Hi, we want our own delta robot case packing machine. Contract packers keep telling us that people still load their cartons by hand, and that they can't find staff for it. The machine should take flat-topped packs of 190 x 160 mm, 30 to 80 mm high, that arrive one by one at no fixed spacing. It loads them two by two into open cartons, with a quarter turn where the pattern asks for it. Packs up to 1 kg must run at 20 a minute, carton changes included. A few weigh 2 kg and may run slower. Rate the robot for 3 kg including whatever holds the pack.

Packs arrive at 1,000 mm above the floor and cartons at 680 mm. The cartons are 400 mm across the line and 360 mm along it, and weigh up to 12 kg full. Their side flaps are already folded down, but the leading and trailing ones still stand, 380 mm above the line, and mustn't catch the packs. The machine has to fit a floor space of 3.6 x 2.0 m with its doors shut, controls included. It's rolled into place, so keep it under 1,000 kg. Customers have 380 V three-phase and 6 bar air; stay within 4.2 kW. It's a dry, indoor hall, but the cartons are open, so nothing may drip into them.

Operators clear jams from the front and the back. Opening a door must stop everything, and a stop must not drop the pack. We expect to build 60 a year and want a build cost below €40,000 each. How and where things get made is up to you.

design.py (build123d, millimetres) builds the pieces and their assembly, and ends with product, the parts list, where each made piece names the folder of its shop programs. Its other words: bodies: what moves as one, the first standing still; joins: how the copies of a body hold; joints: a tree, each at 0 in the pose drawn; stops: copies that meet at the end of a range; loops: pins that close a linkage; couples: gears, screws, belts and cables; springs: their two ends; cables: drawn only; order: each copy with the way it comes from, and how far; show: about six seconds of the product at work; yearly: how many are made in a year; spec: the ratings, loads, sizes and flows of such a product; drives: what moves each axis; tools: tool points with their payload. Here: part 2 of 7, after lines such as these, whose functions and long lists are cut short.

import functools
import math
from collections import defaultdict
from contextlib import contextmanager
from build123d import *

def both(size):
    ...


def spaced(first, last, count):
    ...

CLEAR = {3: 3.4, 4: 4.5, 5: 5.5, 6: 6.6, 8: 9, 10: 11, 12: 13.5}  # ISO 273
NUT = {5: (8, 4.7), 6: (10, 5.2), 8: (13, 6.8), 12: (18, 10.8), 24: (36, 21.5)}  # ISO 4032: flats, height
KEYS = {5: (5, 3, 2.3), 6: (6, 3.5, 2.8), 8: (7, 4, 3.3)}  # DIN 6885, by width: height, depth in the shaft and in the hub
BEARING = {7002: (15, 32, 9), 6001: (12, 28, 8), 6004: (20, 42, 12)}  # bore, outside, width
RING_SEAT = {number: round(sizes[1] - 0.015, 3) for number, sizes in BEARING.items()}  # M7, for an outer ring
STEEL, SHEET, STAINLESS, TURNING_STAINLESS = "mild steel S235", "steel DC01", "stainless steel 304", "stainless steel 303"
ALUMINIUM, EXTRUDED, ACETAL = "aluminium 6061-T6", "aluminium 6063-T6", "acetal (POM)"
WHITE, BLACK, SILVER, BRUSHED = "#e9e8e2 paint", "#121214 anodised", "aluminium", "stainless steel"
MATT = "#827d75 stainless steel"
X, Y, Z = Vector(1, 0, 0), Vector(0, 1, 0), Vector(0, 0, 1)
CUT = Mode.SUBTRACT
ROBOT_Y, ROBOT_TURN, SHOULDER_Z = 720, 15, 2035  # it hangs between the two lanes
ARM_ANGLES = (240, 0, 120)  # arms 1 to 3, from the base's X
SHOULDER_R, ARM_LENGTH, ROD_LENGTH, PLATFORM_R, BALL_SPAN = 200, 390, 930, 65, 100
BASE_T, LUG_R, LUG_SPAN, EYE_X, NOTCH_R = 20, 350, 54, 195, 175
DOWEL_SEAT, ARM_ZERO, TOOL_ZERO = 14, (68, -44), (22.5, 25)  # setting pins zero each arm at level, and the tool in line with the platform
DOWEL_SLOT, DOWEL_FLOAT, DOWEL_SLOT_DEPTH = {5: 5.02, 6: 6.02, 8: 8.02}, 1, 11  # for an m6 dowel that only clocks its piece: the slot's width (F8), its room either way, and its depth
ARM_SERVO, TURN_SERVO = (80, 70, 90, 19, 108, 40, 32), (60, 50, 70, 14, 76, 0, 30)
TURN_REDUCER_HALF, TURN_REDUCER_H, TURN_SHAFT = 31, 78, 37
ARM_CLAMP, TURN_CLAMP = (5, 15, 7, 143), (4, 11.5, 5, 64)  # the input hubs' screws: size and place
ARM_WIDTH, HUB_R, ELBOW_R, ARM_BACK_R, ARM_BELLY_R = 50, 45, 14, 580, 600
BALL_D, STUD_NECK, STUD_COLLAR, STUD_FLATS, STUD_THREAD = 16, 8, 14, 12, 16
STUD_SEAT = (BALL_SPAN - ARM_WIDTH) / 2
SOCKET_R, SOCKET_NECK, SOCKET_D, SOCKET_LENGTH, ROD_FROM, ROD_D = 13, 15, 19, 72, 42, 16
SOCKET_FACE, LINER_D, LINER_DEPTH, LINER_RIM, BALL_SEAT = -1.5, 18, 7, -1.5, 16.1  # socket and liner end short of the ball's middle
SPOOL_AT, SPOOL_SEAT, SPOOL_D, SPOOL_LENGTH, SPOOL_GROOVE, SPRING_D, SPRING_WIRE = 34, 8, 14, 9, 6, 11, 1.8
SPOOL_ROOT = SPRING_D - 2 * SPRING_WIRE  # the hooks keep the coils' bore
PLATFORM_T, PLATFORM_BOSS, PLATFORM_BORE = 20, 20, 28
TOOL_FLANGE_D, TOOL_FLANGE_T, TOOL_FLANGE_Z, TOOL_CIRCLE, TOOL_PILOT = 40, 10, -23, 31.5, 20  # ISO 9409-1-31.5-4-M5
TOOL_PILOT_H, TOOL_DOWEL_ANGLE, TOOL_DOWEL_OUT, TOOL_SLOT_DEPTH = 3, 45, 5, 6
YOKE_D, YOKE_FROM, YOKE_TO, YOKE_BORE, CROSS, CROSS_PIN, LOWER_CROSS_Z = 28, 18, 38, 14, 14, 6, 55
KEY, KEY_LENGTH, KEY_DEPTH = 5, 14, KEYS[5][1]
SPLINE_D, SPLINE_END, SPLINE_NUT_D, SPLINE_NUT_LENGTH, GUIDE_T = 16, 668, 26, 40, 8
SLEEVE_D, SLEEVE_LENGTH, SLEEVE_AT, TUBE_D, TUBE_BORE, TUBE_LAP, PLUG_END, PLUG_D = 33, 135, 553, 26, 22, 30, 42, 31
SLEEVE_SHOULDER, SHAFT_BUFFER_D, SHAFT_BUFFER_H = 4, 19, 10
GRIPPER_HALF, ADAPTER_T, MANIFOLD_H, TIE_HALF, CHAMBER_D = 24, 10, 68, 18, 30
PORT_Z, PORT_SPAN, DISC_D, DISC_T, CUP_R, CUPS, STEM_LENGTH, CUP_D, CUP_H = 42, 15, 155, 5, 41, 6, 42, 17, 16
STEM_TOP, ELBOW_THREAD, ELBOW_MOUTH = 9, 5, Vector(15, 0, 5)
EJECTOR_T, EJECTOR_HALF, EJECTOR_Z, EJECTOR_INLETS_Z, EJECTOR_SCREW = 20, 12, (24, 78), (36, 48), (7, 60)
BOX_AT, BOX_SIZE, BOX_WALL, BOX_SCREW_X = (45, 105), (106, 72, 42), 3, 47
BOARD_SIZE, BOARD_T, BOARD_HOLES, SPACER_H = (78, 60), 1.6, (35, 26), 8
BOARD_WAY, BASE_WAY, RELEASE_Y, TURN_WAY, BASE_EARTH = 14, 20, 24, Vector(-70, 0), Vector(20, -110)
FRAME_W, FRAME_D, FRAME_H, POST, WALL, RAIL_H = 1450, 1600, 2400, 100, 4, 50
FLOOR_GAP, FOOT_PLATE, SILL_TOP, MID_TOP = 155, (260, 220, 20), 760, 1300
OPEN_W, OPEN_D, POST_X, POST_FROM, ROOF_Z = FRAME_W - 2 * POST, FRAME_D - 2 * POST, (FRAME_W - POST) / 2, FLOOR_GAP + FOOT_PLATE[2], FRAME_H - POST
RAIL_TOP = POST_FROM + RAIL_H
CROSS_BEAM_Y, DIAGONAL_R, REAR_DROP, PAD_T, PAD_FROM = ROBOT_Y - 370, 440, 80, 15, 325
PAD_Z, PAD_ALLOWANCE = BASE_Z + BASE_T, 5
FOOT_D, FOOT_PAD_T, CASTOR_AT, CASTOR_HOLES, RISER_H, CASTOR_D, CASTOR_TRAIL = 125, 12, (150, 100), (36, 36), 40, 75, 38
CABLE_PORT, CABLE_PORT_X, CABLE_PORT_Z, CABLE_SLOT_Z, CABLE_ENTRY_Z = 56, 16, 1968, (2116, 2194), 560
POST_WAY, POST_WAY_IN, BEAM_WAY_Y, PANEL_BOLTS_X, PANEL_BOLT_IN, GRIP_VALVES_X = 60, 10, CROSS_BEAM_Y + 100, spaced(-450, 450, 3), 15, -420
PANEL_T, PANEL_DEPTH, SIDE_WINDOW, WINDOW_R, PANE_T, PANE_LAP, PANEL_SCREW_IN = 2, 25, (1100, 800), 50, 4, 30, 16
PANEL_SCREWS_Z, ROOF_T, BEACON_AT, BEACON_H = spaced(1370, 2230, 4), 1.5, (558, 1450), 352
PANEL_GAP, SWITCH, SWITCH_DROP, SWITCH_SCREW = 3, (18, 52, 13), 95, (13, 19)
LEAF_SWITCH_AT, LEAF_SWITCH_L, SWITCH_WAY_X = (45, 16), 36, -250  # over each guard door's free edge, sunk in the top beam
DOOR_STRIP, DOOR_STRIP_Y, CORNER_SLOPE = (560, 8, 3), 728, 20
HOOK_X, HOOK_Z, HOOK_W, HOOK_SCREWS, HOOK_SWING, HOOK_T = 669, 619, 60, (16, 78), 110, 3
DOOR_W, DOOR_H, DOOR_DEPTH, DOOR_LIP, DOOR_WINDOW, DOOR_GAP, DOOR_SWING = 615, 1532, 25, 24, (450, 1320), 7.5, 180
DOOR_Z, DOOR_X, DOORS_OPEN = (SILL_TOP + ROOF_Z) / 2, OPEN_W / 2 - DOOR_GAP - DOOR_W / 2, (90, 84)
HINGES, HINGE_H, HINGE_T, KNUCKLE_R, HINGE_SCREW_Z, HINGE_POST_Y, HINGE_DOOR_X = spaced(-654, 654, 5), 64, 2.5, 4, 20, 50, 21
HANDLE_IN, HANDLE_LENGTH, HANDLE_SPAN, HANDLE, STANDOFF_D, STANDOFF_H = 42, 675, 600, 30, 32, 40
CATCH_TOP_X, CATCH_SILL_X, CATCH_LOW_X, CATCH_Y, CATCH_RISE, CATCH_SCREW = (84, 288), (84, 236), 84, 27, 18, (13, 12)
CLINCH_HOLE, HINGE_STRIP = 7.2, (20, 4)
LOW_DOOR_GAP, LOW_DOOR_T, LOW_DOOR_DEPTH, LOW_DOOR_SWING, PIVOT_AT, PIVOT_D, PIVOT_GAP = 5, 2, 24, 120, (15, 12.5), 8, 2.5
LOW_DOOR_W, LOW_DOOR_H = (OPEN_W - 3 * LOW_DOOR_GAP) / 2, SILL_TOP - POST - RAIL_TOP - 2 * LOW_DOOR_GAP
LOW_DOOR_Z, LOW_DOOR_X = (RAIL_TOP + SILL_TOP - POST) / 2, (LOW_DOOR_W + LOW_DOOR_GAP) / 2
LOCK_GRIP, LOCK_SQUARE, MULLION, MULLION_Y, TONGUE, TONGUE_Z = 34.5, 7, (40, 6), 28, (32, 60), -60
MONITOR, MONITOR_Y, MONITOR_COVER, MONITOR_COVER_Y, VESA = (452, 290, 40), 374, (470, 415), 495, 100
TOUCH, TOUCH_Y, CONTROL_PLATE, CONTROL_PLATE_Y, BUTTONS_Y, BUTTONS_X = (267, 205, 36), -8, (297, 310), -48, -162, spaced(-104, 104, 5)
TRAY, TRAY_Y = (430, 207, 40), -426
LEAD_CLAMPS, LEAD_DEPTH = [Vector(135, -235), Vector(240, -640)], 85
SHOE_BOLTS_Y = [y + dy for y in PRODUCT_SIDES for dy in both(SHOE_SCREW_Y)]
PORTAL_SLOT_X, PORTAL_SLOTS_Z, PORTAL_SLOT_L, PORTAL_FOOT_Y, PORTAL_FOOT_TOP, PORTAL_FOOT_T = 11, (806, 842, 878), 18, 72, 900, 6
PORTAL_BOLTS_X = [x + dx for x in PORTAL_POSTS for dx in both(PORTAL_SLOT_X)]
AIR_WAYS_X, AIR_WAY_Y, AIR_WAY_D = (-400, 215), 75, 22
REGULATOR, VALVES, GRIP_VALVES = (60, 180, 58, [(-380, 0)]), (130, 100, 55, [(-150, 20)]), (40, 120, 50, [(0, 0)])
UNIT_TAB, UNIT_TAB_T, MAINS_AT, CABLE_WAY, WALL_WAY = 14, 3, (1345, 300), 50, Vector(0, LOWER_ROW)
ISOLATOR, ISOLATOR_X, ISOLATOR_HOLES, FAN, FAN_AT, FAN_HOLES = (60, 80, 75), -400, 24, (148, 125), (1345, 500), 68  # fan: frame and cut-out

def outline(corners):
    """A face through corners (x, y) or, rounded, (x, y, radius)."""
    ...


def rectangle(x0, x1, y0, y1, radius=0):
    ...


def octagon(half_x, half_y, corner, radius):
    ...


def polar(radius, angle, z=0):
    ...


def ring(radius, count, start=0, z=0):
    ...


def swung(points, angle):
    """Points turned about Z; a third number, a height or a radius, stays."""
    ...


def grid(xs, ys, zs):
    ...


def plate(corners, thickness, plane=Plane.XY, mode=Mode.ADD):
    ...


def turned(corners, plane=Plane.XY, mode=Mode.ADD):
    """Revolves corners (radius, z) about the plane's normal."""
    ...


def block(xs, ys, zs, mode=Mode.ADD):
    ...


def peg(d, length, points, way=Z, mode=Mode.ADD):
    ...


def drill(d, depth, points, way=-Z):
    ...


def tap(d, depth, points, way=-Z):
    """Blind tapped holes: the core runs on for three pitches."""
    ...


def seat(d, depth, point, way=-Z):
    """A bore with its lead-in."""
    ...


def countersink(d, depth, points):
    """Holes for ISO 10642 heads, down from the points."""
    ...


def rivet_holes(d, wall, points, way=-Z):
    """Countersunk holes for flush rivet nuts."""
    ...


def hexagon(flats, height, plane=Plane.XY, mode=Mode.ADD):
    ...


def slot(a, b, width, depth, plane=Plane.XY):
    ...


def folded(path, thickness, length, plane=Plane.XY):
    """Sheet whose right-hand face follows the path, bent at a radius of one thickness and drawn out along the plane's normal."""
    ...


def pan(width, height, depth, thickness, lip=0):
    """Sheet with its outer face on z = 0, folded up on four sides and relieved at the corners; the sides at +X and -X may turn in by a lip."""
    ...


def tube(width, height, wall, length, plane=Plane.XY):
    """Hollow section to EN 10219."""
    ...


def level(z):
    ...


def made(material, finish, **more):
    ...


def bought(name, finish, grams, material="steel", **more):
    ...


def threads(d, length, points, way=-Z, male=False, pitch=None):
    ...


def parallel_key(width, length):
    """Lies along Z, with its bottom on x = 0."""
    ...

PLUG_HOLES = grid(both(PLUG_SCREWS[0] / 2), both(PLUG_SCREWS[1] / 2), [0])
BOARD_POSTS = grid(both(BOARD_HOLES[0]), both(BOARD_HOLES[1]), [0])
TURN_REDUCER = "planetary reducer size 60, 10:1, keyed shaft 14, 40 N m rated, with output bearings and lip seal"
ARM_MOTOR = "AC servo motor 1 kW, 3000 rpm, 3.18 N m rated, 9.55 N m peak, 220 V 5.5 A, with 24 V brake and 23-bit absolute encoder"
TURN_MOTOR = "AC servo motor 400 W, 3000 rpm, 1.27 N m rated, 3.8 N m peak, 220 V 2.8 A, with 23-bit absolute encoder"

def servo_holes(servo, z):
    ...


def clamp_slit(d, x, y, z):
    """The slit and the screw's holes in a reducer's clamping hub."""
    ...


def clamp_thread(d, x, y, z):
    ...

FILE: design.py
def servo_stator(servo, screw):
    """The face is z = 0 and the shaft points to -Z; the power socket looks along -X."""
    frame, pilot, _, shaft, length = servo[:5]
    half = frame / 2
    with BuildPart() as stator:
        plate(rectangle(-half, half, -half, half, 5), 8)
        plate(octagon(half, half, 0.3 * frame, 2), length - 8, level(8))
        peg(pilot - 0.02, 3, [(0, 0, -3)])
        block((-half - 14, -half), both(10), (length - 34, length - 6))
        turned([(0, -3), (shaft / 2 + 0.03, -3), (shaft / 2 + 0.03, 18), (0.28 * frame + 0.5, 18), (0.28 * frame + 0.5, length - 14), (6.03, length - 14), (6.03, length), (0, length)], mode=CUT)
        drill(CLEAR[screw], 8, servo_holes(servo, 8))
    return stator.part


def servo_rotor(servo):
    frame, _, _, shaft, length, brake, _ = servo
    with BuildPart() as rotor:
        turned([(0, -30), (shaft / 2 - 0.5, -30), (shaft / 2, -29.5), (shaft / 2, 18.1), (0.28 * frame, 18.1), (0.28 * frame, length - 14.1), (6, length - 14.1), (6, length + brake + 12), (0, length + brake + 12)])
    return rotor.part


def servo_encoder(servo):
    half, length = servo[0] / 2, servo[6]
    with BuildPart() as encoder:
        plate(octagon(half - 2, half - 2, 0.28 * servo[0], 3), length)
        block((-half - 10, 2 - half), both(9), (6, length - 4))
        drill(12.2, 13, [(0, 0, 0)], Z)
    return encoder.part


@bought(ARM_MOTOR, "black paint", 1950)
def make_servo_stator():
    return servo_stator(ARM_SERVO, 6)


@bought(ARM_MOTOR, "steel", 850)
def make_servo_rotor():
    return servo_rotor(ARM_SERVO)


@bought(ARM_MOTOR, "dark grey paint", 650)
def make_servo_brake():
    with BuildPart() as brake:
        plate(octagon(ARM_SERVO[0] / 2, ARM_SERVO[0] / 2, 0.3 * ARM_SERVO[0], 2), ARM_SERVO[5])
        drill(12.2, ARM_SERVO[5], [(0, 0, 0)], Z)
    return brake.part


@bought(ARM_MOTOR, "black plastic", 150, "plastic")
def make_servo_encoder():
    return servo_encoder(ARM_SERVO)


@bought(TURN_MOTOR, "black paint", 850)
def make_turn_stator():
    return servo_stator(TURN_SERVO, 5)


@bought(TURN_MOTOR, "steel", 350)
def make_turn_rotor():
    return servo_rotor(TURN_SERVO)


@bought(TURN_MOTOR, "black plastic", 100, "plastic")
def make_turn_encoder():
    return servo_encoder(TURN_SERVO)


@bought(TURN_REDUCER, "aluminium", 800, threads=threads(5, 12, servo_holes(TURN_SERVO, 0), Z) + threads(5, 12, servo_holes(TURN_SERVO, TURN_REDUCER_H)))
def make_turn_reducer_case():
    half, top, pilot = TURN_REDUCER_HALF, TURN_REDUCER_H, TURN_SERVO[1] / 2
    with BuildPart() as case:
        plate(rectangle(-half, half, -half, half, 6), top)
        peg(2 * pilot - 0.02, 5, [(0, 0, -5)])
        turned([(0, -5), (8.53, -5), (8.53, 12), (20.05, 12), (20.05, 38), (18.5, 38), (18.5, top - 4), (pilot, top - 4), (pilot, top), (0, top)], mode=CUT)
        drill(5, 12, servo_holes(TURN_SERVO, 0), Z)
        drill(5, 12, servo_holes(TURN_SERVO, top))
        drill(8, half, [(TURN_CLAMP[1], 0, TURN_CLAMP[3])], Y)
    return case.part


@bought(TURN_REDUCER, "steel", 300)
def make_turn_reducer_output():
    tip = -TURN_SHAFT
    with BuildPart() as shaft:
        turned([(0, tip), (YOKE_BORE / 2 - 0.5, tip), (YOKE_BORE / 2, tip + 0.5), (YOKE_BORE / 2, tip + 20), (8.5, tip + 20), (8.5, 12.1), (20, 12.1), (20, 37.9), (4.05, 37.9), (4.05, 24), (0, 24)])
        block((0, YOKE_BORE / 2 + KEY - KEY_DEPTH), both(KEY / 2), (tip + 3, tip + 3 + KEY_LENGTH))
    return shaft.part


@bought(TURN_REDUCER, "steel", 100, threads=clamp_thread(*TURN_CLAMP))
def make_turn_reducer_input():
    top, bore = TURN_REDUCER_H, TURN_SERVO[3] / 2
    with BuildPart() as sun:
        turned([(0, 24.1), (4, 24.1), (4, 38.1), (18, 38.1), (18, top - 6), (bore, top - 6), (bore, top - 31), (0, top - 31)])
        clamp_slit(*TURN_CLAMP)
    return sun.part


# ---------------------------------------------------------------- Robot: ball joints and rods
@made("stainless steel 420", "blackened steel", threads=threads(8, STUD_THREAD - 3, [(0, 0, STUD_SEAT + STUD_THREAD)], male=True))
def make_ball_stud():
    neck, collar, end = STUD_NECK / 2, STUD_COLLAR / 2, STUD_SEAT + STUD_THREAD
    with BuildPart() as stud:
        Sphere(BALL_D / 2)
        turned([(0, 0), (neck, 0), (neck, 13, 3), (collar, 18), (collar, STUD_SEAT), (3.1, STUD_SEAT), (3.1, STUD_SEAT + 3), (4, STUD_SEAT + 3), (4, end - 1), (3, end), (0, end)])
        fillet([e for e in stud.edges().filter_by(GeomType.CIRCLE) if abs(e.radius - neck) < 0.01 and e.arc_center.Z < BALL_D / 2], 2)
        for side in both(1):
            block((side * STUD_FLATS / 2, side * STUD_COLLAR), both(collar), (13, STUD_SEAT), CUT)
    return stud.part


def liner_back(radius, rim=LINER_RIM):
    """A liner's outside, as the point of a 118 degree drill leaves it."""
    return [(0, rim), (radius, rim), (radius, -LINER_DEPTH), (0, -LINER_DEPTH - radius / math.tan(math.radians(59)))]


@made(ALUMINIUM, BLACK)
def make_rod_socket():
    """The rod lies along Z and the cup opens toward +X."""
    neck, r = SOCKET_NECK / 2, SOCKET_D / 2
    with BuildPart() as socket:
        Sphere(SOCKET_R)
        turned([(0, 0), (neck, 0), (neck, 20, 4), (r, 27, 4), (r, SOCKET_LENGTH - 1), (r - 0.5, SOCKET_LENGTH), (0, SOCKET_LENGTH)])
        fillet([e for e in socket.edges().filter_by(GeomType.CIRCLE) if abs(e.radius - neck) < 0.01 and e.arc_center.Z < SOCKET_R], 2)
        drill(ROD_D + 0.1, SOCKET_LENGTH - ROD_FROM, [(0, 0, SOCKET_LENGTH)])
        block((SOCKET_FACE, SOCKET_R), both(SOCKET_R), (-SOCKET_R, SOCKET_R + 1), CUT)
        turned(liner_back(LINER_D / 2, SOCKET_FACE), Plane.YZ, CUT)
        drill(4.2, SOCKET_R, [(0, 0, 0)], -X)  # to push a worn liner out
        for side in both(1):
            drill(10, 2, [(0, side * SPOOL_SEAT, SPOOL_AT)], Y * side)
        drill(4, SOCKET_D, [(0, r, SPOOL_AT)], -Y)
    return socket.part


@made(ACETAL, "black plastic")
def make_socket_liner():
    """Pressing it in closes the ball's seat by 0.08; in use the springs hold the ball in it, and it in its socket, with 150 N.
    Without friction the ball climbs over the rim at 790 N in a rod square to its studs, and at 635 N with the 27 degrees of swing in the carton's front corners.
    There 1 kg at 17 m/s2 asks 245 N of a rod."""
    with BuildPart() as liner:
        turned(liner_back(LINER_D / 2 + 0.04))
        Sphere(BALL_SEAT / 2, mode=CUT)
    return liner.part


@bought(f"carbon fibre tube {ROD_D} x {ROD_D - 2}, roll-wrapped, 230 GPa, {ROD_LENGTH - 2 * ROD_FROM} long", "#3a3a3f plastic", 62, "carbon fibre")
def make_rod_tube():
    with BuildPart() as tube:
        turned(rectangle(ROD_D / 2 - 1, ROD_D / 2, 0, ROD_LENGTH - 2 * ROD_FROM))
    return tube.part


@made("brass C360", "brass")
def make_spring_spool():
    r, groove = SPOOL_D / 2, SPOOL_GROOVE
    with BuildPart() as spool:
        turned([(2.1, 0), (4.9, 0), (4.9, 3), (r, 3), (r, groove - 1), (SPOOL_ROOT / 2, groove - 1), (SPOOL_ROOT / 2, groove + 1), (r, groove + 1), (r, SPOOL_LENGTH - 0.5), (r - 0.5, SPOOL_LENGTH), (2.1, SPOOL_LENGTH)])
    return spool.part


@bought(f"tension spring with open hooks, wire {SPRING_WIRE}, {SPRING_D} across, 32 coils, 3.8 N/mm, free length 93.4, fitted 107.4, 75 N", BRUSHED, 21, "stainless spring steel", flexible=True)
def make_rod_spring():
    """Along Z, with a hook round each spool; the spools' axes lie along Y, and the hooks open toward -X, as wide as the spools' grooves.
    A hook bears 735 MPa as fitted and 920 when it is stretched 5 further: 43 and 54 % of the wire's strength."""
    inner, outer, spool, coils = SPOOL_ROOT / 2, SPRING_D / 2, BALL_SPAN / 2, BALL_SPAN / 2 - 13
    root, tip = coils - SPRING_WIRE / 2, spool - 2.5
    hook = [(outer, root, 0), (outer, spool + outer, outer), (-outer, spool + outer, outer), (-outer, tip, 0), (-inner, tip, 0), (-inner, spool + inner, inner), (inner, spool + inner, inner),
            (inner, root + SPRING_WIRE, 0), (inner - 2, root + SPRING_WIRE, 0), (inner - 2, root, 0)]
    with BuildPart() as spring:
        turned(rectangle(inner, outer - 0.1, -coils, coils))
        for side in both(1):
            plate([(x, side * z, radius) for x, z, radius in hook], SPRING_WIRE, Plane.XZ.offset(-SPRING_WIRE / 2))
    return spring.part


# ---------------------------------------------------------------- Robot: platform, spindle and telescopic shaft
PLATFORM_STUDS = [(Vector(swung([(PLATFORM_R, side * ARM_WIDTH / 2)], angle)[0]), polar(-side, angle + 90)) for angle in ARM_ANGLES for side in both(1)]
# The bearings stand back to back on a shoulder. Their load centres lie 25 apart, so the tool's 24 N m at the most ask 1 kN of each
BEARING_GAP = PLATFORM_T - 2 * BEARING[7002][2]


@made(ALUMINIUM, SILVER, threads=[t for point, way in PLATFORM_STUDS for t in threads(8, STUD_THREAD + 2, [point], way)])
def make_platform():
    half, top, near, far = ARM_WIDTH / 2, PLATFORM_T / 2, PLATFORM_R - PLATFORM_BOSS / 2, PLATFORM_R + PLATFORM_BOSS / 2
    limb = [(far, -half, 2), (far, half, 2), (half / math.tan(math.radians(60)), half, 12)]
    with BuildPart() as platform:
        plate([corner for angle in sorted(ARM_ANGLES) for corner in swung(limb, angle)], PLATFORM_T, level(-top))
        for angle in ARM_ANGLES:
            plate(swung(rectangle(28, near, -14, 14, 6), angle), PLATFORM_T, level(-top), CUT)
        for side in both(1):
            seat(RING_SEAT[7002], BEARING[7002][2], (0, 0, side * top), Z * -side)
        drill(PLATFORM_BORE, PLATFORM_T, [(0, 0, top)])
        drill(4, PLATFORM_T, [polar(*TOOL_ZERO, top)])
        for point, way in PLATFORM_STUDS:
            tap(8, STUD_THREAD + 2, [point], way)
    return platform.part


@bought(f"ground spacer ring 15 x 20 x {BEARING_GAP}, in steps of 0.005, chosen to the shoulder's width", "steel", 2)
def make_bearing_spacer():
    with BuildPart() as spacer:
        turned(rectangle(BEARING[7002][0] / 2 + 0.05, 10, *both(BEARING_GAP / 2)))
    return spacer.part


def keyway(z, radius=YOKE_BORE / 2, width=KEY, length=KEY_LENGTH):
    """A DIN 6885 keyway on the +X side, about z."""
    slot((0, z - (length - width) / 2), (0, z + (length - width) / 2), width, width, Plane.YZ.offset(radius - KEYS[width][1]))


YOKE_MIDDLE, STUB_R = (YOKE_FROM + YOKE_TO) / 2, YOKE_BORE / 2 - 0.01


@made(TURNING_STAINLESS, BRUSHED, threads=threads(15, 5, [(0, 0, LOWER_CROSS_Z - YOKE_TO)], male=True, pitch=1))
def make_spindle():
    face, nut, stub, end, r = TOOL_FLANGE_Z, PLATFORM_T / 2, LOWER_CROSS_Z - YOKE_TO, LOWER_CROSS_Z - YOKE_FROM, BEARING[7002][0] / 2
    journal = r + 0.005  # k5
    with BuildPart() as spindle:
        turned([(0, face), (TOOL_FLANGE_D / 2 - 0.5, face), (TOOL_FLANGE_D / 2, face + 0.5), (TOOL_FLANGE_D / 2, face + TOOL_FLANGE_T), (9.5, face + TOOL_FLANGE_T), (9.5, -nut), (journal, -nut),
                (journal, nut - 0.5), (r - 0.7, nut - 0.5), (r - 0.7, nut + 1.5), (journal, nut + 1.5), (journal, stub - 0.5), (STUB_R, stub), (STUB_R, end - 0.5), (STUB_R - 0.5, end), (0, end)])
        seat(TOOL_PILOT, 4, (0, 0, face), Z)
        drill(5, TOOL_FLANGE_T, ring(TOOL_CIRCLE / 2, 4, 0, face) + [polar(TOOL_CIRCLE / 2, TOOL_DOWEL_ANGLE, face)], Z)
        keyway(LOWER_CROSS_Z - YOKE_MIDDLE)
    return spindle.part


@bought("bearing locknut M15x1", "steel", 10, threads=threads(15, 6, [(0, 0, 6)], pitch=1))
def make_locknut():
    with BuildPart() as locknut:
        turned([(7.5, 0), (9.5, 0), (12.5, 2), (12.5, 6), (7.5, 6)])
        with PolarLocations(12.5, 4):
            Box(4, 4, 12, mode=CUT)
    return locknut.part


@bought(f"parallel key DIN 6885 A {KEY} x {KEY} x {KEY_LENGTH}", "steel", 3)
def make_key():
    return parallel_key(KEY, KEY_LENGTH)


UNIVERSAL = "needle-bearing universal joint 14 x 28, keyed, 45 degrees, 40 N m"


@bought(UNIVERSAL, BRUSHED, 75, threads=[t for way in (X, Y) for t in threads(5, (YOKE_D - YOKE_BORE) / 2, [way * (YOKE_D / 2) + Z * YOKE_MIDDLE], -way)])
def make_yoke():
    """The pins lie along X and the hub toward +Z."""
    with BuildPart() as yoke:
        for x in (-YOKE_D / 2, CROSS / 2 + 2):
            plate([(-6, -6, 6), (6, -6, 6), (6, YOKE_FROM), (-6, YOKE_FROM)], (YOKE_D - CROSS) / 2 - 2, Plane.YZ.offset(x))
        peg(YOKE_D, YOKE_TO + 6, [(0, 0, -6)], mode=Mode.INTERSECT)
        peg(YOKE_D, YOKE_TO - YOKE_FROM, [(0, 0, YOKE_FROM)])
        drill(YOKE_BORE, YOKE_TO - YOKE_FROM, [(0, 0, YOKE_TO)])
        block((0, YOKE_BORE / 2 + KEYS[KEY][2]), both(KEY / 2 + 0.01), (YOKE_FROM, YOKE_TO), CUT)
        drill(CROSS_PIN + 0.04, YOKE_D, [(YOKE_D / 2, 0, 0)], -X)
        for way in (X, Y):
            drill(5, YOKE_D / 2, [Z * YOKE_MIDDLE], way)
    return yoke.part


@bought(UNIVERSAL, "steel", 25)
def make_cross():
    with BuildPart() as cross:
        Box(CROSS - 3, CROSS - 3, CROSS - 3)
        for way in (X, Y):
            peg(CROSS_PIN, YOKE_D - 1, [way * (0.5 - YOKE_D / 2)], way)
            peg(CROSS_PIN + 2, CROSS + 3.9, [way * (-CROSS / 2 - 1.95)], way)
    return cross.part


SPLINE = f"ball spline {SPLINE_D}, hollow shaft with machined ends and sealed nut, 50 N m"


@bought(SPLINE, "chrome", 640, threads=threads(6, 16, [(0, 0, SPLINE_END)]))
def make_spline_shaft():
    """Z runs from the upper cross."""
    r = SPLINE_D / 2
    with BuildPart() as shaft:
        turned([(0, YOKE_FROM), (STUB_R, YOKE_FROM), (STUB_R, YOKE_TO), (r, YOKE_TO), (r, SPLINE_END), (3, SPLINE_END), (3, SPLINE_END - 16), (0, SPLINE_END - 16)])
        for side in both(1):
            block(both(1.5), (side * (r - 1.5), side * r), (YOKE_TO, SPLINE_END), CUT)
        keyway(YOKE_MIDDLE)
    return shaft.part


@bought(SPLINE, "steel", 120)
def make_spline_nut():
    with BuildPart() as spline_nut:
        turned(rectangle(SPLINE_D / 2 + 0.03, SPLINE_NUT_D / 2, 0, SPLINE_NUT_LENGTH))
        for side in both(1):
            block(both(1.47), (side * (SPLINE_D / 2 - 1.4), side * (SPLINE_D / 2 + 1)), (0, SPLINE_NUT_LENGTH))
    return spline_nut.part


SLEEVE_ROOM = SLEEVE_LENGTH - SPLINE_NUT_LENGTH - SLEEVE_SHOULDER


@made(ALUMINIUM, BLACK)
def make_nut_sleeve():
    """The tube is bonded into its lower end, the spline's nut into its upper end; the guide disc runs on out of the tube, and the nut's shoulder keeps it in when the rods are off."""
    r, top, room = SLEEVE_D / 2, SLEEVE_LENGTH, TUBE_BORE / 2
    tube, seat_r, waist = TUBE_D / 2 + 0.05, SPLINE_NUT_D / 2 + 0.02, SPLINE_D / 2 + 1
    with BuildPart() as sleeve:
        turned([(tube + 0.5, 0), (r - 1, 0), (r, 1), (r, top - 1), (r - 1, top), (seat_r + 0.5, top), (seat_r, top - 0.5), (seat_r, top - SPLINE_NUT_LENGTH), (waist, top - SPLINE_NUT_LENGTH),
                (waist, SLEEVE_ROOM), (room, SLEEVE_ROOM), (room, TUBE_LAP), (tube, TUBE_LAP), (tube, 0.5)])
    return sleeve.part


@bought(f"carbon fibre tube {TUBE_D} x {TUBE_BORE}, roll-wrapped, {SLEEVE_AT + TUBE_LAP - PLUG_END} long", "#26262a plastic", 120, "carbon fibre")
def make_shaft_tube():
    with BuildPart() as tube:
        turned(rectangle(TUBE_BORE / 2, TUBE_D / 2, 0, SLEEVE_AT + TUBE_LAP - PLUG_END))
    return tube.part


@made("aluminium 7075-T6", BLACK)
def make_tube_plug():
    """Z runs from the lower cross. It takes the tube from outside, and leaves the whole bore to the spline."""
    r, bore, top = PLUG_D / 2, TUBE_D / 2 + 0.05, PLUG_END + TUBE_LAP
    with BuildPart() as plug:
        turned([(0, YOKE_FROM), (STUB_R - 0.5, YOKE_FROM), (STUB_R, YOKE_FROM + 0.5), (STUB_R, YOKE_TO), (r - 1, YOKE_TO), (r, YOKE_TO + 1), (r, top - 0.5), (r - 0.5, top), (0, top)])
        seat(2 * bore, TUBE_LAP, (0, 0, top))
        keyway(YOKE_MIDDLE)
    return plug.part


@bought(f"urethane pad {SHAFT_BUFFER_D} x {SHAFT_BUFFER_H}, 90 Shore A", "black rubber", 3.4, "rubber")
def make_shaft_buffer():
    with BuildPart() as buffer:
        peg(SHAFT_BUFFER_D, SHAFT_BUFFER_H, [(0, 0, 0)])
    return buffer.part


@made(ACETAL, "white plastic")
def make_guide_disc():
    r = TUBE_BORE / 2 - 0.1
    with BuildPart() as disc:
        turned([(0, 0), (r - 0.5, 0), (r, 0.5), (r, GUIDE_T - 0.5), (r - 0.5, GUIDE_T), (0, GUIDE_T)])
        countersink(6, GUIDE_T, [(0, 0, GUIDE_T)])
        drill(1.5, GUIDE_T, ring(9, 2), Z)  # vents
    return disc.part


# ---------------------------------------------------------------- Robot: vacuum gripper
TIES = grid(both(TIE_HALF), both(TIE_HALF), [0])
PORTS = [(polar(GRIPPER_HALF, angle, PORT_Z) + polar(side, angle + 90), polar(1, angle)) for angle in (0, 90, 270) for side in both(PORT_SPAN / 2)]
VACUUM_PORT, EJECTOR_SCREWS = Vector(-GRIPPER_HALF, 0, PORT_Z), grid([-GRIPPER_HALF], both(EJECTOR_SCREW[0]), [EJECTOR_SCREW[1]])
EJECTOR_INLETS = grid([-GRIPPER_HALF - EJECTOR_T / 2], [-EJECTOR_HALF], EJECTOR_INLETS_Z)
SEAL_BORE, SEAL_CORD, SEAL_GROOVE = 34, 1.5, 1.15
TOOL_SLOT = [polar(TOOL_CIRCLE / 2 + dr, TOOL_DOWEL_ANGLE) for dr in both(DOWEL_FLOAT)]


@made(ALUMINIUM, SILVER)
def make_gripper_adapter():
    r = TOOL_PILOT / 2 - 0.01
    with BuildPart() as adapter:
        plate(rectangle(*both(GRIPPER_HALF), *both(GRIPPER_HALF), 2), ADAPTER_T)
        turned([(0, ADAPTER_T), (r, ADAPTER_T), (r, ADAPTER_T + TOOL_PILOT_H), (0, ADAPTER_T + TOOL_PILOT_H)])
        drill(CLEAR[5], ADAPTER_T, ring(TOOL_CIRCLE / 2, 4), Z)
        drill(9.5, 5.5, ring(TOOL_CIRCLE / 2, 4), Z)
        drill(5, ADAPTER_T, TIES, Z)
        slot(*TOOL_SLOT, DOWEL_SLOT[5], TOOL_SLOT_DEPTH, level(ADAPTER_T - TOOL_SLOT_DEPTH))  # the pilot centres the gripper, and the flange's dowel clocks it
        drill(4, ADAPTER_T, [polar(*TOOL_ZERO, ADAPTER_T)])
    return adapter.part

@made(ALUMINIUM, BLACK)
def make_manifold():
    with BuildPart() as manifold:
        plate(rectangle(*both(GRIPPER_HALF), *both(GRIPPER_HALF), 2), MANIFOLD_H)
        drill(CHAMBER_D, PORT_Z + 8, [(0, 0, 0)], Z)
        turned(rectangle(SEAL_BORE / 2 - 0.5, SEAL_BORE / 2 + SEAL_CORD + 0.5, 0, SEAL_GROOVE), mode=CUT)
        drill(6, MANIFOLD_H, TIES, Z)
        for point, out in PORTS + [(VACUUM_PORT, -X)]:
            drill(5, GRIPPER_HALF - 9, [point], -out)
        tap(4, 12, EJECTOR_SCREWS, X)
    return manifold.part


@bought("multi-stage vacuum ejector for flange mounting, with gasket, non-return valve, blow-off inlet and silencer, 85 % vacuum, 50 l/min", "aluminium", 60, "aluminium", threads=threads(5, 6, EJECTOR_INLETS, Y))
def make_ejector():
    """On the manifold's side, in its axes: only 45 cm3 are emptied at a pick, in 0.06 s."""
    with BuildPart() as ejector:
        plate(rectangle(-GRIPPER_HALF - EJECTOR_T, -GRIPPER_HALF, *both(EJECTOR_HALF), 1.5), EJECTOR_Z[1] - EJECTOR_Z[0], level(EJECTOR_Z[0]))
        drill(CLEAR[4], EJECTOR_T, EJECTOR_SCREWS, -X)
        drill(5, 6, EJECTOR_INLETS, Y)
        drill(5, 6, [VACUUM_PORT], -X)
    return ejector.part


def make_o_ring(bore):
    with BuildPart() as seal:
        Torus((bore + SEAL_CORD) / 2, SEAL_CORD / 2)
    return seal.part


@made(ALUMINIUM, BLACK)
def make_cup_disc():
    with BuildPart() as disc:
        peg(DISC_D, DISC_T, [(0, 0, 0)])
        drill(CLEAR[5], DISC_T, TIES, Z)
        drill(6, DISC_T, ring(CUP_R, CUPS), Z)
        drill(22, DISC_T, ring(DISC_D / 2 - 18, CUPS, 30), Z)  # lightening
    return disc.part


@bought("suction cup holder M6 with flow valve, which shuts an uncovered cup", "nickel", 14, "brass", threads=threads(6, DISC_T + STEM_TOP, [(0, 0, 0)], Z, male=True))
def make_cup_stem():
    end, top = -STEM_LENGTH, DISC_T + STEM_TOP
    with BuildPart() as stem:
        turned([(0, end - 6), (2, end - 6), (3, end - 4), (2.2, end - 4), (2.2, end), (4.5, end), (4.5, end + 10), (3, end + 10), (3, top), (0, top)])
        hexagon(10, 4, level(-4))
        drill(2, top - end + 6, [(0, 0, top)])
    return stem.part


@bought("swivel push-in elbow for 4 mm tube, female M6 with sealing ring", "nickel", 6, "brass", threads=threads(6, ELBOW_THREAD, [(0, 0, 0)]))
def make_cup_elbow():
    """It seats on the stem's end, z = 0."""
    with BuildPart() as elbow:
        hexagon(9, ELBOW_THREAD, level(-ELBOW_THREAD))
        turned([(0, 0), (4.4, 0), (4.4, 2 * ELBOW_MOUTH.Z, 1), (0, 2 * ELBOW_MOUTH.Z)])
        peg(7.6, ELBOW_MOUTH.X, [ELBOW_MOUTH], -X)
        drill(6, ELBOW_THREAD, [(0, 0, 0)])
        drill(3, ELBOW_MOUTH.Z + 2, [(0, 0, 0)], Z)
        drill(2.4, ELBOW_MOUTH.X, [ELBOW_MOUTH], -X)
        drill(4, 10, [ELBOW_MOUTH], -X)
    return elbow.part


def make_stem_nut():
    with BuildPart() as locknut:
        hexagon(NUT[6][0], 3)
        drill(6, 3, [(0, 0, 3)])
    return locknut.part


@bought(f"bellows suction cup {CUP_D}, NBR", "black rubber", 2, "rubber NBR")
def make_suction_cup():
    r = CUP_D / 2
    with BuildPart() as cup:
        turned([(2.2, 0), (4.5, 0), (4.5, -4), (r, -7), (5, -10), (r, -CUP_H), (r - 1, -CUP_H), (3.5, -10), (6, -7), (3, -6), (3, -4), (2.2, -4)])
    return cup.part


@bought("push-in fitting M5 for 4 mm tube", "nickel", 4, "brass", threads=threads(5, 4, [(0, 0, 0)], male=True))
def make_air_fitting():
    with BuildPart() as fitting:
        turned([(0, -4), (2.5, -4), (2.5, 0), (3.7, 0), (3.7, 13), (4.5, 13), (4.5, 15), (0, 15)])
        hexagon(8, 3)
        drill(2.4, 19, [(0, 0, 15)])
        drill(4, 11, [(0, 0, 15)])
    return fitting.part


# ---------------------------------------------------------------- Robot: fittings of the base
@bought("lifting eye bolt DIN 580 M10", "zinc steel", 110, threads=threads(10, 17, [(0, 0, 0)], male=True))
def make_eye_bolt():
    with BuildPart() as eye:
        turned([(0, -17), (5, -17), (5, 0), (12.5, 0), (12.5, 3), (8, 8), (0, 8)])
        with Locations(Plane((0, 0, 23), x_dir=Z, z_dir=Y)):
            Torus(17.5, 5)
    return eye.part


CONNECTOR = "heavy-duty connector size 10B, keyed, with 18 pins for 500 V 16 A or 42 for signals: bulkhead housing with lever, and top-entry hood with M25 gland"


@bought(CONNECTOR, "#85898e paint", 210, "aluminium")
def make_base_socket():
    with BuildPart() as housing:
        plate(rectangle(-46.5, 46.5, -21.5, 21.5, 4), 4)
        plate(rectangle(-36.5, 36.5, -21.5, 21.5, 4), 25, level(4))
        for side in both(1):
            block((-30, 30), (side * 21.5, side * 25), (12, 26))  # locking lever
        plate(rectangle(-31, 31, -16.5, 16.5, 3), 29, mode=CUT)
        drill(CLEAR[4], 4, PLUG_HOLES, Z)
    return housing.part


@bought(CONNECTOR, "#85898e paint", 260, "aluminium")
def make_base_plug():
    with BuildPart() as hood:
        loft([level(z) * outline(rectangle(-x, x, -21.5, 21.5, 4)) for z, x in ((0, 36.5), (40, 34), (58, 24))], ruled=True)
        plate(rectangle(-30.9, 30.9, -16.4, 16.4, 3), 12, level(-12))
        hexagon(30, 8, level(58))
        peg(29, 14, [(0, 0, 66)])
        drill(16, 70, [(0, 0, 80)])
    return hood.part


@made("FR4", "green")
def make_brake_board():  # brake release, and the coils' fast clamps
    with BuildPart() as board:
        plate(rectangle(*both(BOARD_SIZE[0] / 2), *both(BOARD_SIZE[1] / 2)), BOARD_T)
        drill(3.2, BOARD_T, BOARD_POSTS, Z)
        drill(BOARD_WAY, BOARD_T, [(0, 0, 0)], Z)
    return board.part


@bought(f"hexagon spacer M3 x {SPACER_H}, male and female", "brass", 2, "brass", threads=threads(3, 6, [(0, 0, 0)], male=True) + threads(3, 6, [(0, 0, SPACER_H)]))
def make_board_spacer():
    with BuildPart() as spacer:
        hexagon(5.5, SPACER_H)
        peg(3, 6, [(0, 0, -6)])
        drill(3, 6, [(0, 0, SPACER_H)])
    return spacer.part


@made(ALUMINIUM, BLACK)
def make_brake_box():
    x, y, height = BOX_SIZE[0] / 2, BOX_SIZE[1] / 2, BOX_SIZE[2]
    with BuildPart() as box:
        plate(rectangle(-x, x, -y, y, 8), height)
        plate(rectangle(11 - x, x - 11, BOX_WALL - y, y - BOX_WALL, 6.5), height - BOX_WALL, mode=CUT)
        drill(CLEAR[4], height, grid(both(BOX_SCREW_X), [0], [height]))
    return box.part


@bought("push button 16 mm, momentary, IP65, 24 V 3 A", "#d8b020 plastic", 12, "plastic", threads=threads(16, 10, [(0, 0, 0)], male=True, pitch=1))
def make_release_button():
    with BuildPart() as push:
        turned([(0, -14), (7, -14), (7, -10), (8, -10), (8, 0), (11, 0), (11, 9), (8, 9), (8, 16, 2), (0, 16)])
    return push.part


def earth_terminal(d):
    with BuildPart() as terminal:
        peg(d, 8, [(0, 0, -8)])
        peg(2.2 * d, 2, [(0, 0, 0)])
        hexagon(1.7 * d, 0.7 * d, level(2))
    return terminal.part


@bought("earth screw M4 with toothed lock washer and ring lug", "zinc steel", 3, threads=threads(4, 8, [(0, 0, 0)], male=True))
def make_earth_screw():
    return earth_terminal(4)


# ---------------------------------------------------------------- Frame: welded from hollow sections
def post(hand, rear):
    """The post on that hand of a doorway, with the outside toward -Y and z from the floor."""
    half = POST / 2
    with BuildPart() as upright:
        tube(POST, POST, WALL, FRAME_H - POST_FROM, level(POST_FROM))
        drill(4, WALL, grid([-hand * half], [HINGE_POST_Y - KNUCKLE_R - half], [DOOR_Z + z + dz for z in HINGES for dz in both(HINGE_SCREW_Z)]), X * hand)
        drill(4, WALL, grid([hand * (half - PANEL_SCREW_IN)], [half], PANEL_SCREWS_Z), -Y)
        if hand < 0:  # these posts and their beams carry the cables
            drill(POST_WAY, WALL, [(half, POST_WAY_IN, CABLE_ENTRY_Z)], -X)
            drill(POST_WAY, WALL, [(0, half, FRAME_H - half)], -Y)
        if rear:
            drill(CABLE_PORT, WALL, [(-hand * CABLE_PORT_X, half, CABLE_PORT_Z)], -Y)
        if rear and hand > 0:
            slot(*[(-CABLE_PORT_X, z) for z in CABLE_SLOT_Z], CABLE_PORT, WALL, Plane.XZ.offset(-half))
        if not rear and hand > 0:
            drill(4, WALL, grid([HOOK_X - POST_X + x for x in both(HOOK_SCREWS[0])], [-half], [HOOK_Z + HOOK_SCREWS[1]]), Y)
    return upright.part


@made(STEEL, WHITE)
def make_front_left_post():
    return post(-1, False)


@made(STEEL, WHITE)
def make_front_right_post():
    return post(1, False)


@made(STEEL, WHITE)
def make_rear_left_post():
    return post(1, True)


@made(STEEL, WHITE)
def make_rear_right_post():
    return post(-1, True)


def catch_holes(xs, z):
    return [Vector(side * x + dx, CATCH_Y + CATCH_SCREW[1] - POST / 2, z) for side in both(1) for x in xs for dx in both(CATCH_SCREW[0])]


ROOF_SCREWS_X, ROOF_SCREWS_Y = spaced(-500, 500, 3), spaced(-560, 560, 3)
PIVOT_X = LOW_DOOR_X + LOW_DOOR_W / 2 - PIVOT_AT[0]
ALONG_X, ALONG_Y = Plane.YZ.offset(-OPEN_W / 2), Plane.XZ.offset(-OPEN_D / 2)


@made(STEEL, WHITE)
def make_top_beam():
    with BuildPart() as beam:
        tube(POST, POST, WALL, OPEN_W, ALONG_X)
        drill(4, WALL, catch_holes(CATCH_TOP_X, -POST / 2), Z)
        drill(4, WALL, grid([GRIP_VALVES_X + x for x in both((GRIP_VALVES[1] + UNIT_TAB) / 2)], [POST / 2], [0]), -Y)
        drill(4, WALL, grid(ROOF_SCREWS_X, [0], [POST / 2]))
        drill(16, WALL, grid(both(LEAF_SWITCH_AT[0]), [LEAF_SWITCH_AT[1] - POST / 2], [-POST / 2]), Z)  # M16 x 1 for the guard switches
        drill(AIR_WAY_D, WALL, [(SWITCH_WAY_X, POST / 2, 0)], -Y)  # their leads' way out
    return beam.part


def sill(station):
    with BuildPart() as beam:
        tube(POST, POST, WALL, OPEN_W, ALONG_X)
        drill(4, WALL, catch_holes(CATCH_SILL_X, POST / 2))
        rivet_holes(6, WALL, grid(both(PIVOT_X), [PIVOT_AT[1] - POST / 2], [-POST / 2]), Z)
        if station:
            rivet_holes(6, WALL, grid(PORTAL_BOLTS_X, [PORTAL_FOOT_Y - POST / 2], [POST / 2]))
            drill(AIR_WAY_D, POST, grid(AIR_WAYS_X, [AIR_WAY_Y - POST / 2], [POST / 2]))
            drill(4, WALL, grid(PANEL_BOLTS_X, [POST / 2], [PANEL_BOLT_IN - POST / 2]), -Y)
        else:
            drill(4, WALL, grid(PANEL_BOLTS_X, [POST / 2 - PANEL_BOLT_IN], [POST / 2]))
            drill(CLEAR[12], POST, [(ISOLATOR_X, -POST / 2, 0)], Y)  # the isolator sits inside and its handle outside
            drill(4, WALL, grid([ISOLATOR_X + x for x in both(ISOLATOR_HOLES)], [-POST / 2], both(ISOLATOR_HOLES)), Y)
            drill(4, WALL, grid([ISOLATOR_X + p.Y for p in unit_screws(ISOLATOR)], [POST / 2], [0]), -Y)
    return beam.part


@made(STEEL, WHITE)
def make_front_sill():
    return sill(True)


@made(STEEL, WHITE)
def make_rear_sill():
    return sill(False)


@made(STEEL, WHITE)
def make_bottom_rail():
    with BuildPart() as rail:
        tube(POST, RAIL_H, WALL, OPEN_W, ALONG_X)
        drill(4, WALL, catch_holes([CATCH_LOW_X], RAIL_H / 2))
        rivet_holes(6, WALL, grid(both(PIVOT_X), [PIVOT_AT[1] - POST / 2], [RAIL_H / 2]))
        drill(4, WALL, grid(PANEL_BOLTS_X, [POST / 2], [RAIL_H / 2 - PANEL_BOLT_IN]), -Y)
    return rail.part


@made(STEEL, WHITE)
def make_mullion():  # the lower doors' cam turns in behind it
    with BuildPart() as bar:
        block(both(MULLION[0] / 2), (0, MULLION[1]), (0, SILL_TOP - POST - RAIL_TOP))
    return bar.part


@made(STEEL, WHITE)
def make_side_rail():
    with BuildPart() as rail:
        tube(POST, RAIL_H, WALL, OPEN_D, ALONG_Y)
        rivet_holes(8, WALL, grid([0], [y - FRAME_D / 2 for y in SHOE_BOLTS_Y], [RAIL_H / 2]))
    return rail.part


@made(STEEL, WHITE)
def make_side_beam():
    with BuildPart() as beam:
        tube(POST, POST, WALL, OPEN_D, ALONG_Y)
    return beam.part


@made(STEEL, WHITE)
def make_side_top_beam():
    with BuildPart() as beam:
        tube(POST, POST, WALL, OPEN_D, ALONG_Y)
        drill(4, WALL, grid([0], ROOF_SCREWS_Y, [POST / 2]))
        drill(POST_WAY, WALL, [(0, BEAM_WAY_Y - FRAME_D / 2, -POST / 2)], Z)
    return beam.part


@made(STEEL, WHITE)
def make_cross_beam():
    with BuildPart() as beam:
        tube(POST, POST, WALL, OPEN_W, ALONG_X)
    return beam.part


# A diagonal runs at 30 degrees to the side beam; its ends, along it from its drop post:
DIAGONAL_FROM = (DIAGONAL_R * math.cos(math.radians(30)) - OPEN_W / 2) / math.sin(math.radians(30))
DIAGONAL_TO = (FRAME_D - POST - ROBOT_Y - DIAGONAL_R * math.sin(math.radians(30))) / math.cos(math.radians(30))
DIAGONAL_MITRES = (60, -30)


@made(STEEL, WHITE)
def make_diagonal_beam():
    """Of the drop post's section: the elbow under it is 17 clear when the arm meets its buffer."""
    with BuildPart() as beam:
        tube(REAR_DROP, REAR_DROP, WALL, DIAGONAL_TO - DIAGONAL_FROM + 2 * POST, Plane.XZ.offset(-DIAGONAL_TO - POST))
        ends = [[(x, end + x * math.tan(math.radians(mitre))) for x in both(POST)] for end, mitre in zip((DIAGONAL_FROM, DIAGONAL_TO), DIAGONAL_MITRES)]
        plate(ends[0] + ends[1][::-1], 2 * POST, level(-POST), Mode.INTERSECT)
    return beam.part


DROP_LENGTH, REAR_DROP_LENGTH = (FRAME_H - beam - PAD_Z - PAD_T for beam in (POST, REAR_DROP))


@made(STEEL, WHITE)
def make_front_drop_post():
    with BuildPart() as drop:
        tube(POST, POST, WALL, DROP_LENGTH)
    return drop.part


@made(STEEL, WHITE)
def make_rear_drop_post():
    with BuildPart() as drop:
        tube(REAR_DROP, REAR_DROP, WALL, REAR_DROP_LENGTH)
    return drop.part


FRONT_DROP_R = ROBOT_Y - CROSS_BEAM_Y
PAD_BOLTS = grid([LUG_R], both(LUG_SPAN / 2), [0])


@made(STEEL, WHITE)
def make_front_pad():
    """X runs outward from the robot's axis."""
    with BuildPart() as pad:
        plate(rectangle(FRONT_DROP_R - POST / 2, FRONT_DROP_R + POST / 2, *both(POST / 2), WALL), PAD_T)
        drill(12, PAD_T, PAD_BOLTS, Z)
    return pad.part


@made(STEEL, WHITE)
def make_rear_pad():
    with BuildPart() as pad:
        plate(rectangle(PAD_FROM, DIAGONAL_R + REAR_DROP / 2, *both(REAR_DROP / 2 + 8), WALL), PAD_T)
        drill(CLEAR[12], PAD_T, PAD_BOLTS, Z)
        drill(8, PAD_T, [X * LUG_R], Z)  # for the base plate's dowel
    return pad.part


@made(STEEL, WHITE)
def make_hanger_gusset():
    with BuildPart() as gusset:
        plate([(0, 0), (0, REAR_DROP_LENGTH), (-10, REAR_DROP_LENGTH), (-42, 40), (-42, 0)], 8)
    return gusset.part


CASTOR_SCREWS = grid([CASTOR_AT[0] + x for x in both(CASTOR_HOLES[0])], [CASTOR_AT[1] + y for y in both(CASTOR_HOLES[1])], [0])


@made(STEEL, WHITE)
def make_foot_plate():
    """From the middle of its post."""
    with BuildPart() as foot:
        plate(rectangle(-POST / 2, FOOT_PLATE[0] - POST / 2, -POST / 2, FOOT_PLATE[1] - POST / 2, WALL), FOOT_PLATE[2])
        drill(24, FOOT_PLATE[2], [(0, 0, 0)], Z)
        drill(8, FOOT_PLATE[2], CASTOR_SCREWS, Z)
    return foot.part


CASTOR_BOLTS = grid(both(CASTOR_HOLES[0]), both(CASTOR_HOLES[1]), [0])


@made(STEEL, WHITE)
def make_castor_riser():
    with BuildPart() as riser:
        Box(100, 90, RISER_H, align=(Align.CENTER, Align.CENTER, Align.MIN))
        drill(CLEAR[8], RISER_H, CASTOR_BOLTS, Z)
    return riser.part


LEVELLER, CASTOR = f"levelling foot M24, {FOOT_D} across, with rubber pad, 15 kN", f"swivel castor {CASTOR_D}, nylon wheel, 300 kg"


@bought(LEVELLER, "chrome", 1300, threads=threads(24, 150, [(0, 0, 200)], male=True))
def make_levelling_foot():
    with BuildPart() as foot:
        turned([(0, FOOT_PAD_T), (FOOT_D / 2, FOOT_PAD_T), (FOOT_D / 2, FOOT_PAD_T + 10, 4), (22, 36), (0, 36)])
        hexagon(34, 14, level(36))
        peg(24, 150, [(0, 0, 50)])
    return foot.part


@bought(LEVELLER, "#f05a14 plastic", 150, "rubber")
def make_foot_pad():
    with BuildPart() as pad:
        turned([(0, 0), (FOOT_D / 2 - 1, 0, 3), (FOOT_D / 2 - 1, FOOT_PAD_T), (0, FOOT_PAD_T)])
    return pad.part


@bought("thin nut ISO 4035 M24", "zinc steel", 60, threads=threads(24, 12, [(0, 0, 12)]))
def make_foot_locknut():
    with BuildPart() as locknut:
        hexagon(NUT[24][0], 12)
        drill(24, 12, [(0, 0, 12)])
    return locknut.part


CASTOR_AXLE = Vector(-CASTOR_TRAIL, 0, -62)


@bought(CASTOR, "black paint", 785)
def make_castor_fork():
    with BuildPart() as fork:
        plate(rectangle(-48, 48, -45, 45, 8), 5, level(-5))
        peg(60, 14, [(0, 0, -19)])
        for y in (-19, 23):
            plate([(30, -19), (-42, -19), (-CASTOR_TRAIL - 22, -82, 14), (0, -82, 20)], 4, Plane.XZ.offset(-y))
        block((-42, 30), both(23), (-22, -19))
        drill(12, 46, [CASTOR_AXLE - Y * 23], Y)
        drill(CLEAR[8], 5, CASTOR_BOLTS)
    return fork.part


@bought(CASTOR, "zinc steel", 65)
def make_castor_axle():
    with BuildPart() as bolt:
        peg(12, 46, [Y * -23], Y)
        for side in both(1):
            hexagon(17, 5, Plane(Y * (side * 23), z_dir=Y * side))
    return bolt.part


@bought(CASTOR, "black plastic", 200, "nylon")
def make_castor_wheel():
    with BuildPart() as wheel:
        turned([(6.05, -18), (CASTOR_D / 2, -18, 5), (CASTOR_D / 2, 18, 5), (6.05, 18)], Plane.XZ)
    return wheel.part


# ---------------------------------------------------------------- Panels
def pane_screws(window, across, up):
    x, y = (size / 2 + PANE_LAP / 2 for size in window)
    return grid(both(x), spaced(WINDOW_R - y, y - WINDOW_R, up), [0]) + grid(spaced(-x, x, across + 2)[1:-1], both(y), [0])


def pane(window, holes):
    with BuildPart() as glazing:
        plate(rectangle(*both(window[0] / 2 + PANE_LAP), *both(window[1] / 2 + PANE_LAP), WINDOW_R), PANE_T)
        drill(6, PANE_T, holes, Z)
    return glazing.part


SIDE_PANE_SCREWS, DOOR_PANE_SCREWS = pane_screws(SIDE_WINDOW, 3, 3), pane_screws(DOOR_WINDOW, 1, 5)
SIDE_PANEL_Z, SIDE_PANEL_W = (MID_TOP + ROOF_Z) / 2, OPEN_D - 2 * PANEL_GAP  # shims take up the frame's tolerance
SIDE_PANEL_SCREWS = [z - SIDE_PANEL_Z for z in PANEL_SCREWS_Z]


@made(SHEET, WHITE)
def make_side_panel():
    with BuildPart() as panel:
        pan(SIDE_PANEL_W, ROOF_Z - MID_TOP - 2 * PANEL_GAP, PANEL_DEPTH, PANEL_T)
        plate(rectangle(*both(SIDE_WINDOW[0] / 2), *both(SIDE_WINDOW[1] / 2), WINDOW_R), PANEL_T, mode=CUT)
        drill(4, PANEL_T, SIDE_PANE_SCREWS, Z)
        drill(CLEAR[5], OPEN_D, grid([OPEN_D / 2], SIDE_PANEL_SCREWS, [PANEL_SCREW_IN]), -X)
    return panel.part


@made("PC", "clear")
def make_side_pane():
    return pane(SIDE_WINDOW, SIDE_PANE_SCREWS)


@bought(f"laminated shim washer 4.3 x 10 x {PANEL_GAP}, peeled or stacked to fit", BRUSHED, 1.5, "stainless steel")
def make_panel_shim():
    with BuildPart() as shim:
        turned(rectangle(2.15, 5, 0, PANEL_GAP))
    return shim.part


ROOF_SCREWS = grid(ROOF_SCREWS_X, both((FRAME_D - POST) / 2), [0]) + grid(both(POST_X), ROOF_SCREWS_Y, [0])
BEACON_FOOT = Vector(BEACON_AT[0], BEACON_AT[1] - FRAME_D / 2)
BEACON_SCREWS = grid(both(26), [0], [0])


@made(SHEET, WHITE)
def make_roof():
    with BuildPart() as roof:
        plate(rectangle(*both(FRAME_W / 2 - 4), *both(FRAME_D / 2 - 4), 4), ROOF_T)
        drill(CLEAR[5], ROOF_T, ROOF_SCREWS + [BEACON_FOOT + p for p in BEACON_SCREWS], Z)
        drill(12, ROOF_T, [BEACON_FOOT], Z)
    return roof.part


BEACON = "signal beacon 50 mm on a pole, three-colour LED with buzzer, 24 V 3 W"


@bought(BEACON, "black plastic", 260, "plastic")
def make_beacon_pole():
    with BuildPart() as pole:
        turned([(4, -6), (5.8, -6), (5.8, 0), (35, 0), (35, 4), (14, 4), (11, 30), (11, BEACON_H - 130), (25, BEACON_H - 115), (25, BEACON_H - 68), (0, BEACON_H - 68), (0, 30), (4, 30)])
        drill(CLEAR[5], 4, BEACON_SCREWS, Z)
    return pole.part


@bought(BEACON, "white plastic", 40, "plastic")
def make_beacon_lens():
    with BuildPart() as lens:
        peg(52, 32, [(0, 0, 0)])
    return lens.part


@bought(BEACON, "black plastic", 40, "plastic")
def make_beacon_cap():
    with BuildPart() as top:
        turned([(0, 0), (26, 0), (25, 36, 4), (0, 36)])
    return top.part


HOOK_HOLES = grid(both(HOOK_SCREWS[0]), [0], [HOOK_SCREWS[1]])


@made(STAINLESS, MATT)
def make_pendant_hook():
    with BuildPart() as hook:
        folded([(-45, 40), (-45, 0), (0, 0), (0, 92)], HOOK_T, HOOK_W, Plane.YZ.offset(-HOOK_W / 2))
        drill(CLEAR[4], HOOK_T, HOOK_HOLES, -Y)
    return hook.part


# ---------------------------------------------------------------- Doors: the outer face is z = 0, Y is up, and the hinges are toward hand * X
def strike_points(hand):
    return [Vector(hand * (x - DOOR_X), side * ((ROOF_Z - SILL_TOP) / 2 - CATCH_RISE)) for side, xs in ((1, CATCH_TOP_X), (-1, CATCH_SILL_X)) for x in xs]


def handle_points(hand):
    return grid([hand * (HANDLE_IN - DOOR_W / 2)], both(HANDLE_SPAN / 2), [0])


SWITCH_SCREWS = grid([SWITCH_SCREW[0]], both(SWITCH_SCREW[1]), [0])


def switch_point(hand):
    """On the lip of the free edge: one door's switch and the other's magnet lie parallel, face to face across the 5 between the doors."""
    return Vector(-hand * DOOR_W / 2, DOOR_H / 2 - SWITCH_DROP, DOOR_DEPTH)


def tag_point(hand):
    """On the top flange, under the frame's switch."""
    return Vector(hand * (LEAF_SWITCH_AT[0] - DOOR_X), DOOR_H / 2, LEAF_SWITCH_AT[1])


CORNER_W = 3 * PANEL_T
CORNER_FROM = CORNER_W * math.tan(math.radians(CORNER_SLOPE))


@made(STEEL, WHITE)
def make_door_corner():
    """It fills the relief between two flanges, and is seam-welded and ground; its end falls away with the bends, toward +X and +Y."""
    slope = math.tan(math.radians(CORNER_SLOPE))
    with BuildPart() as corner:
        block(both(CORNER_W / 2), both(CORNER_W / 2), (-1, LOW_DOOR_DEPTH))
        split(bisect_by=Plane((0, 0, CORNER_FROM), z_dir=(-slope, -slope, 1)))
    return corner.part


@bought(f"self-adhesive sponge strip {DOOR_STRIP[1]} x {DOOR_STRIP[2]}, EPDM, {DOOR_STRIP[0]} long", "black rubber", 3, "foam")
def make_door_strip():
    with BuildPart() as strip:
        block(both(DOOR_STRIP[0] / 2), both(DOOR_STRIP[1] / 2), (0, DOOR_STRIP[2]))
    return strip.part


HINGE_LINE, HINGE_SCREWS_Y = OPEN_W / 2 - KNUCKLE_R - HINGE_DOOR_X - DOOR_X, [z + dz for z in HINGES for dz in both(HINGE_SCREW_Z)]


@made(STEEL, WHITE)
def make_hinge_strip():  # welded under a door's lip, it carries the hinges' threads
    edge = DOOR_W / 2 - DOOR_LIP - HINGE_LINE
    with BuildPart() as strip:
        block((edge, edge + HINGE_STRIP[0]), both(HINGE_SCREWS_Y[-1] + 12), both(HINGE_STRIP[1] / 2))
        drill(4, HINGE_STRIP[1], grid([0], HINGE_SCREWS_Y, [HINGE_STRIP[1] / 2]))
    return strip.part


def door_leaf(hand):
    pan(DOOR_W, DOOR_H, DOOR_DEPTH, PANEL_T, DOOR_LIP)
    drill(CLEAR[4], PANEL_T, grid([hand * HINGE_LINE], HINGE_SCREWS_Y, [DOOR_DEPTH]))
    drill(CLEAR[6], PANEL_T, handle_points(hand), Z)
    drill(CLINCH_HOLE, PANEL_T, strike_points(hand), Z)
    drill(12.5, PANEL_T, [tag_point(hand)], -Y)


def glazed_door(hand):
    with BuildPart() as door:
        door_leaf(hand)
        plate(rectangle(*both(DOOR_WINDOW[0] / 2), *both(DOOR_WINDOW[1] / 2), WINDOW_R), PANEL_T, mode=CUT)
        drill(4, PANEL_T, DOOR_PANE_SCREWS, Z)
        drill(CLEAR[4], PANEL_T, [switch_point(hand) + p * hand for p in SWITCH_SCREWS])
    return door.part


@made(SHEET, WHITE)
def make_left_door():
    return glazed_door(1)


@made(SHEET, WHITE)
def make_right_door():
    return glazed_door(-1)


@made("PC", "clear")
def make_door_pane():
    return pane(DOOR_WINDOW, DOOR_PANE_SCREWS)


COVER_SCREWS = grid(both(MONITOR_COVER[0] / 2 + 14), both(MONITOR_COVER[1] / 2 - 30), [0])
CONTROL_SCREWS = grid(both(CONTROL_PLATE[0] / 2 + 12), spaced(-130, 130, 3), [0])
VESA_HOLES = grid(both(VESA / 2), both(VESA / 2), [0])


@made(SHEET, WHITE)
def make_control_door():
    with BuildPart() as door:
        door_leaf(1)
        for (width, height), y, less in ((MONITOR[:2], MONITOR_Y, 12), (CONTROL_PLATE, CONTROL_PLATE_Y, 0), (TRAY[:2], TRAY_Y, 15)):
            plate(rectangle(*both(width / 2 - less), y - height / 2 + less, y + height / 2 - less, 3), PANEL_T, mode=CUT)
        drill(4, PANEL_T, [p + Y * MONITOR_COVER_Y for p in COVER_SCREWS] + LEAD_CLAMPS, Z)
        drill(CLEAR[4], PANEL_T, [p + Y * CONTROL_PLATE_Y for p in CONTROL_SCREWS], Z)
    return door.part


@made(SHEET, WHITE)
def make_monitor_cover():
    x, top = MONITOR_COVER[0] / 2, MONITOR[2] + PANEL_T
    with BuildPart() as cover:
        folded([(-x - 24, 0), (2 - x, 0), (2 - x, top - 2), (x - 2, top - 2), (x - 2, 0), (x + 24, 0)], PANEL_T, MONITOR_COVER[1], Plane.XZ.offset(-MONITOR_COVER[1] / 2))
        drill(CLEAR[4], PANEL_T, COVER_SCREWS, Z)
        for p in VESA_HOLES:  # VESA 100
            slot(*[(p.X + dx, p.Y + MONITOR_Y - MONITOR_COVER_Y) for dx in both(6)], CLEAR[4], PANEL_T, level(top - PANEL_T))
    return cover.part
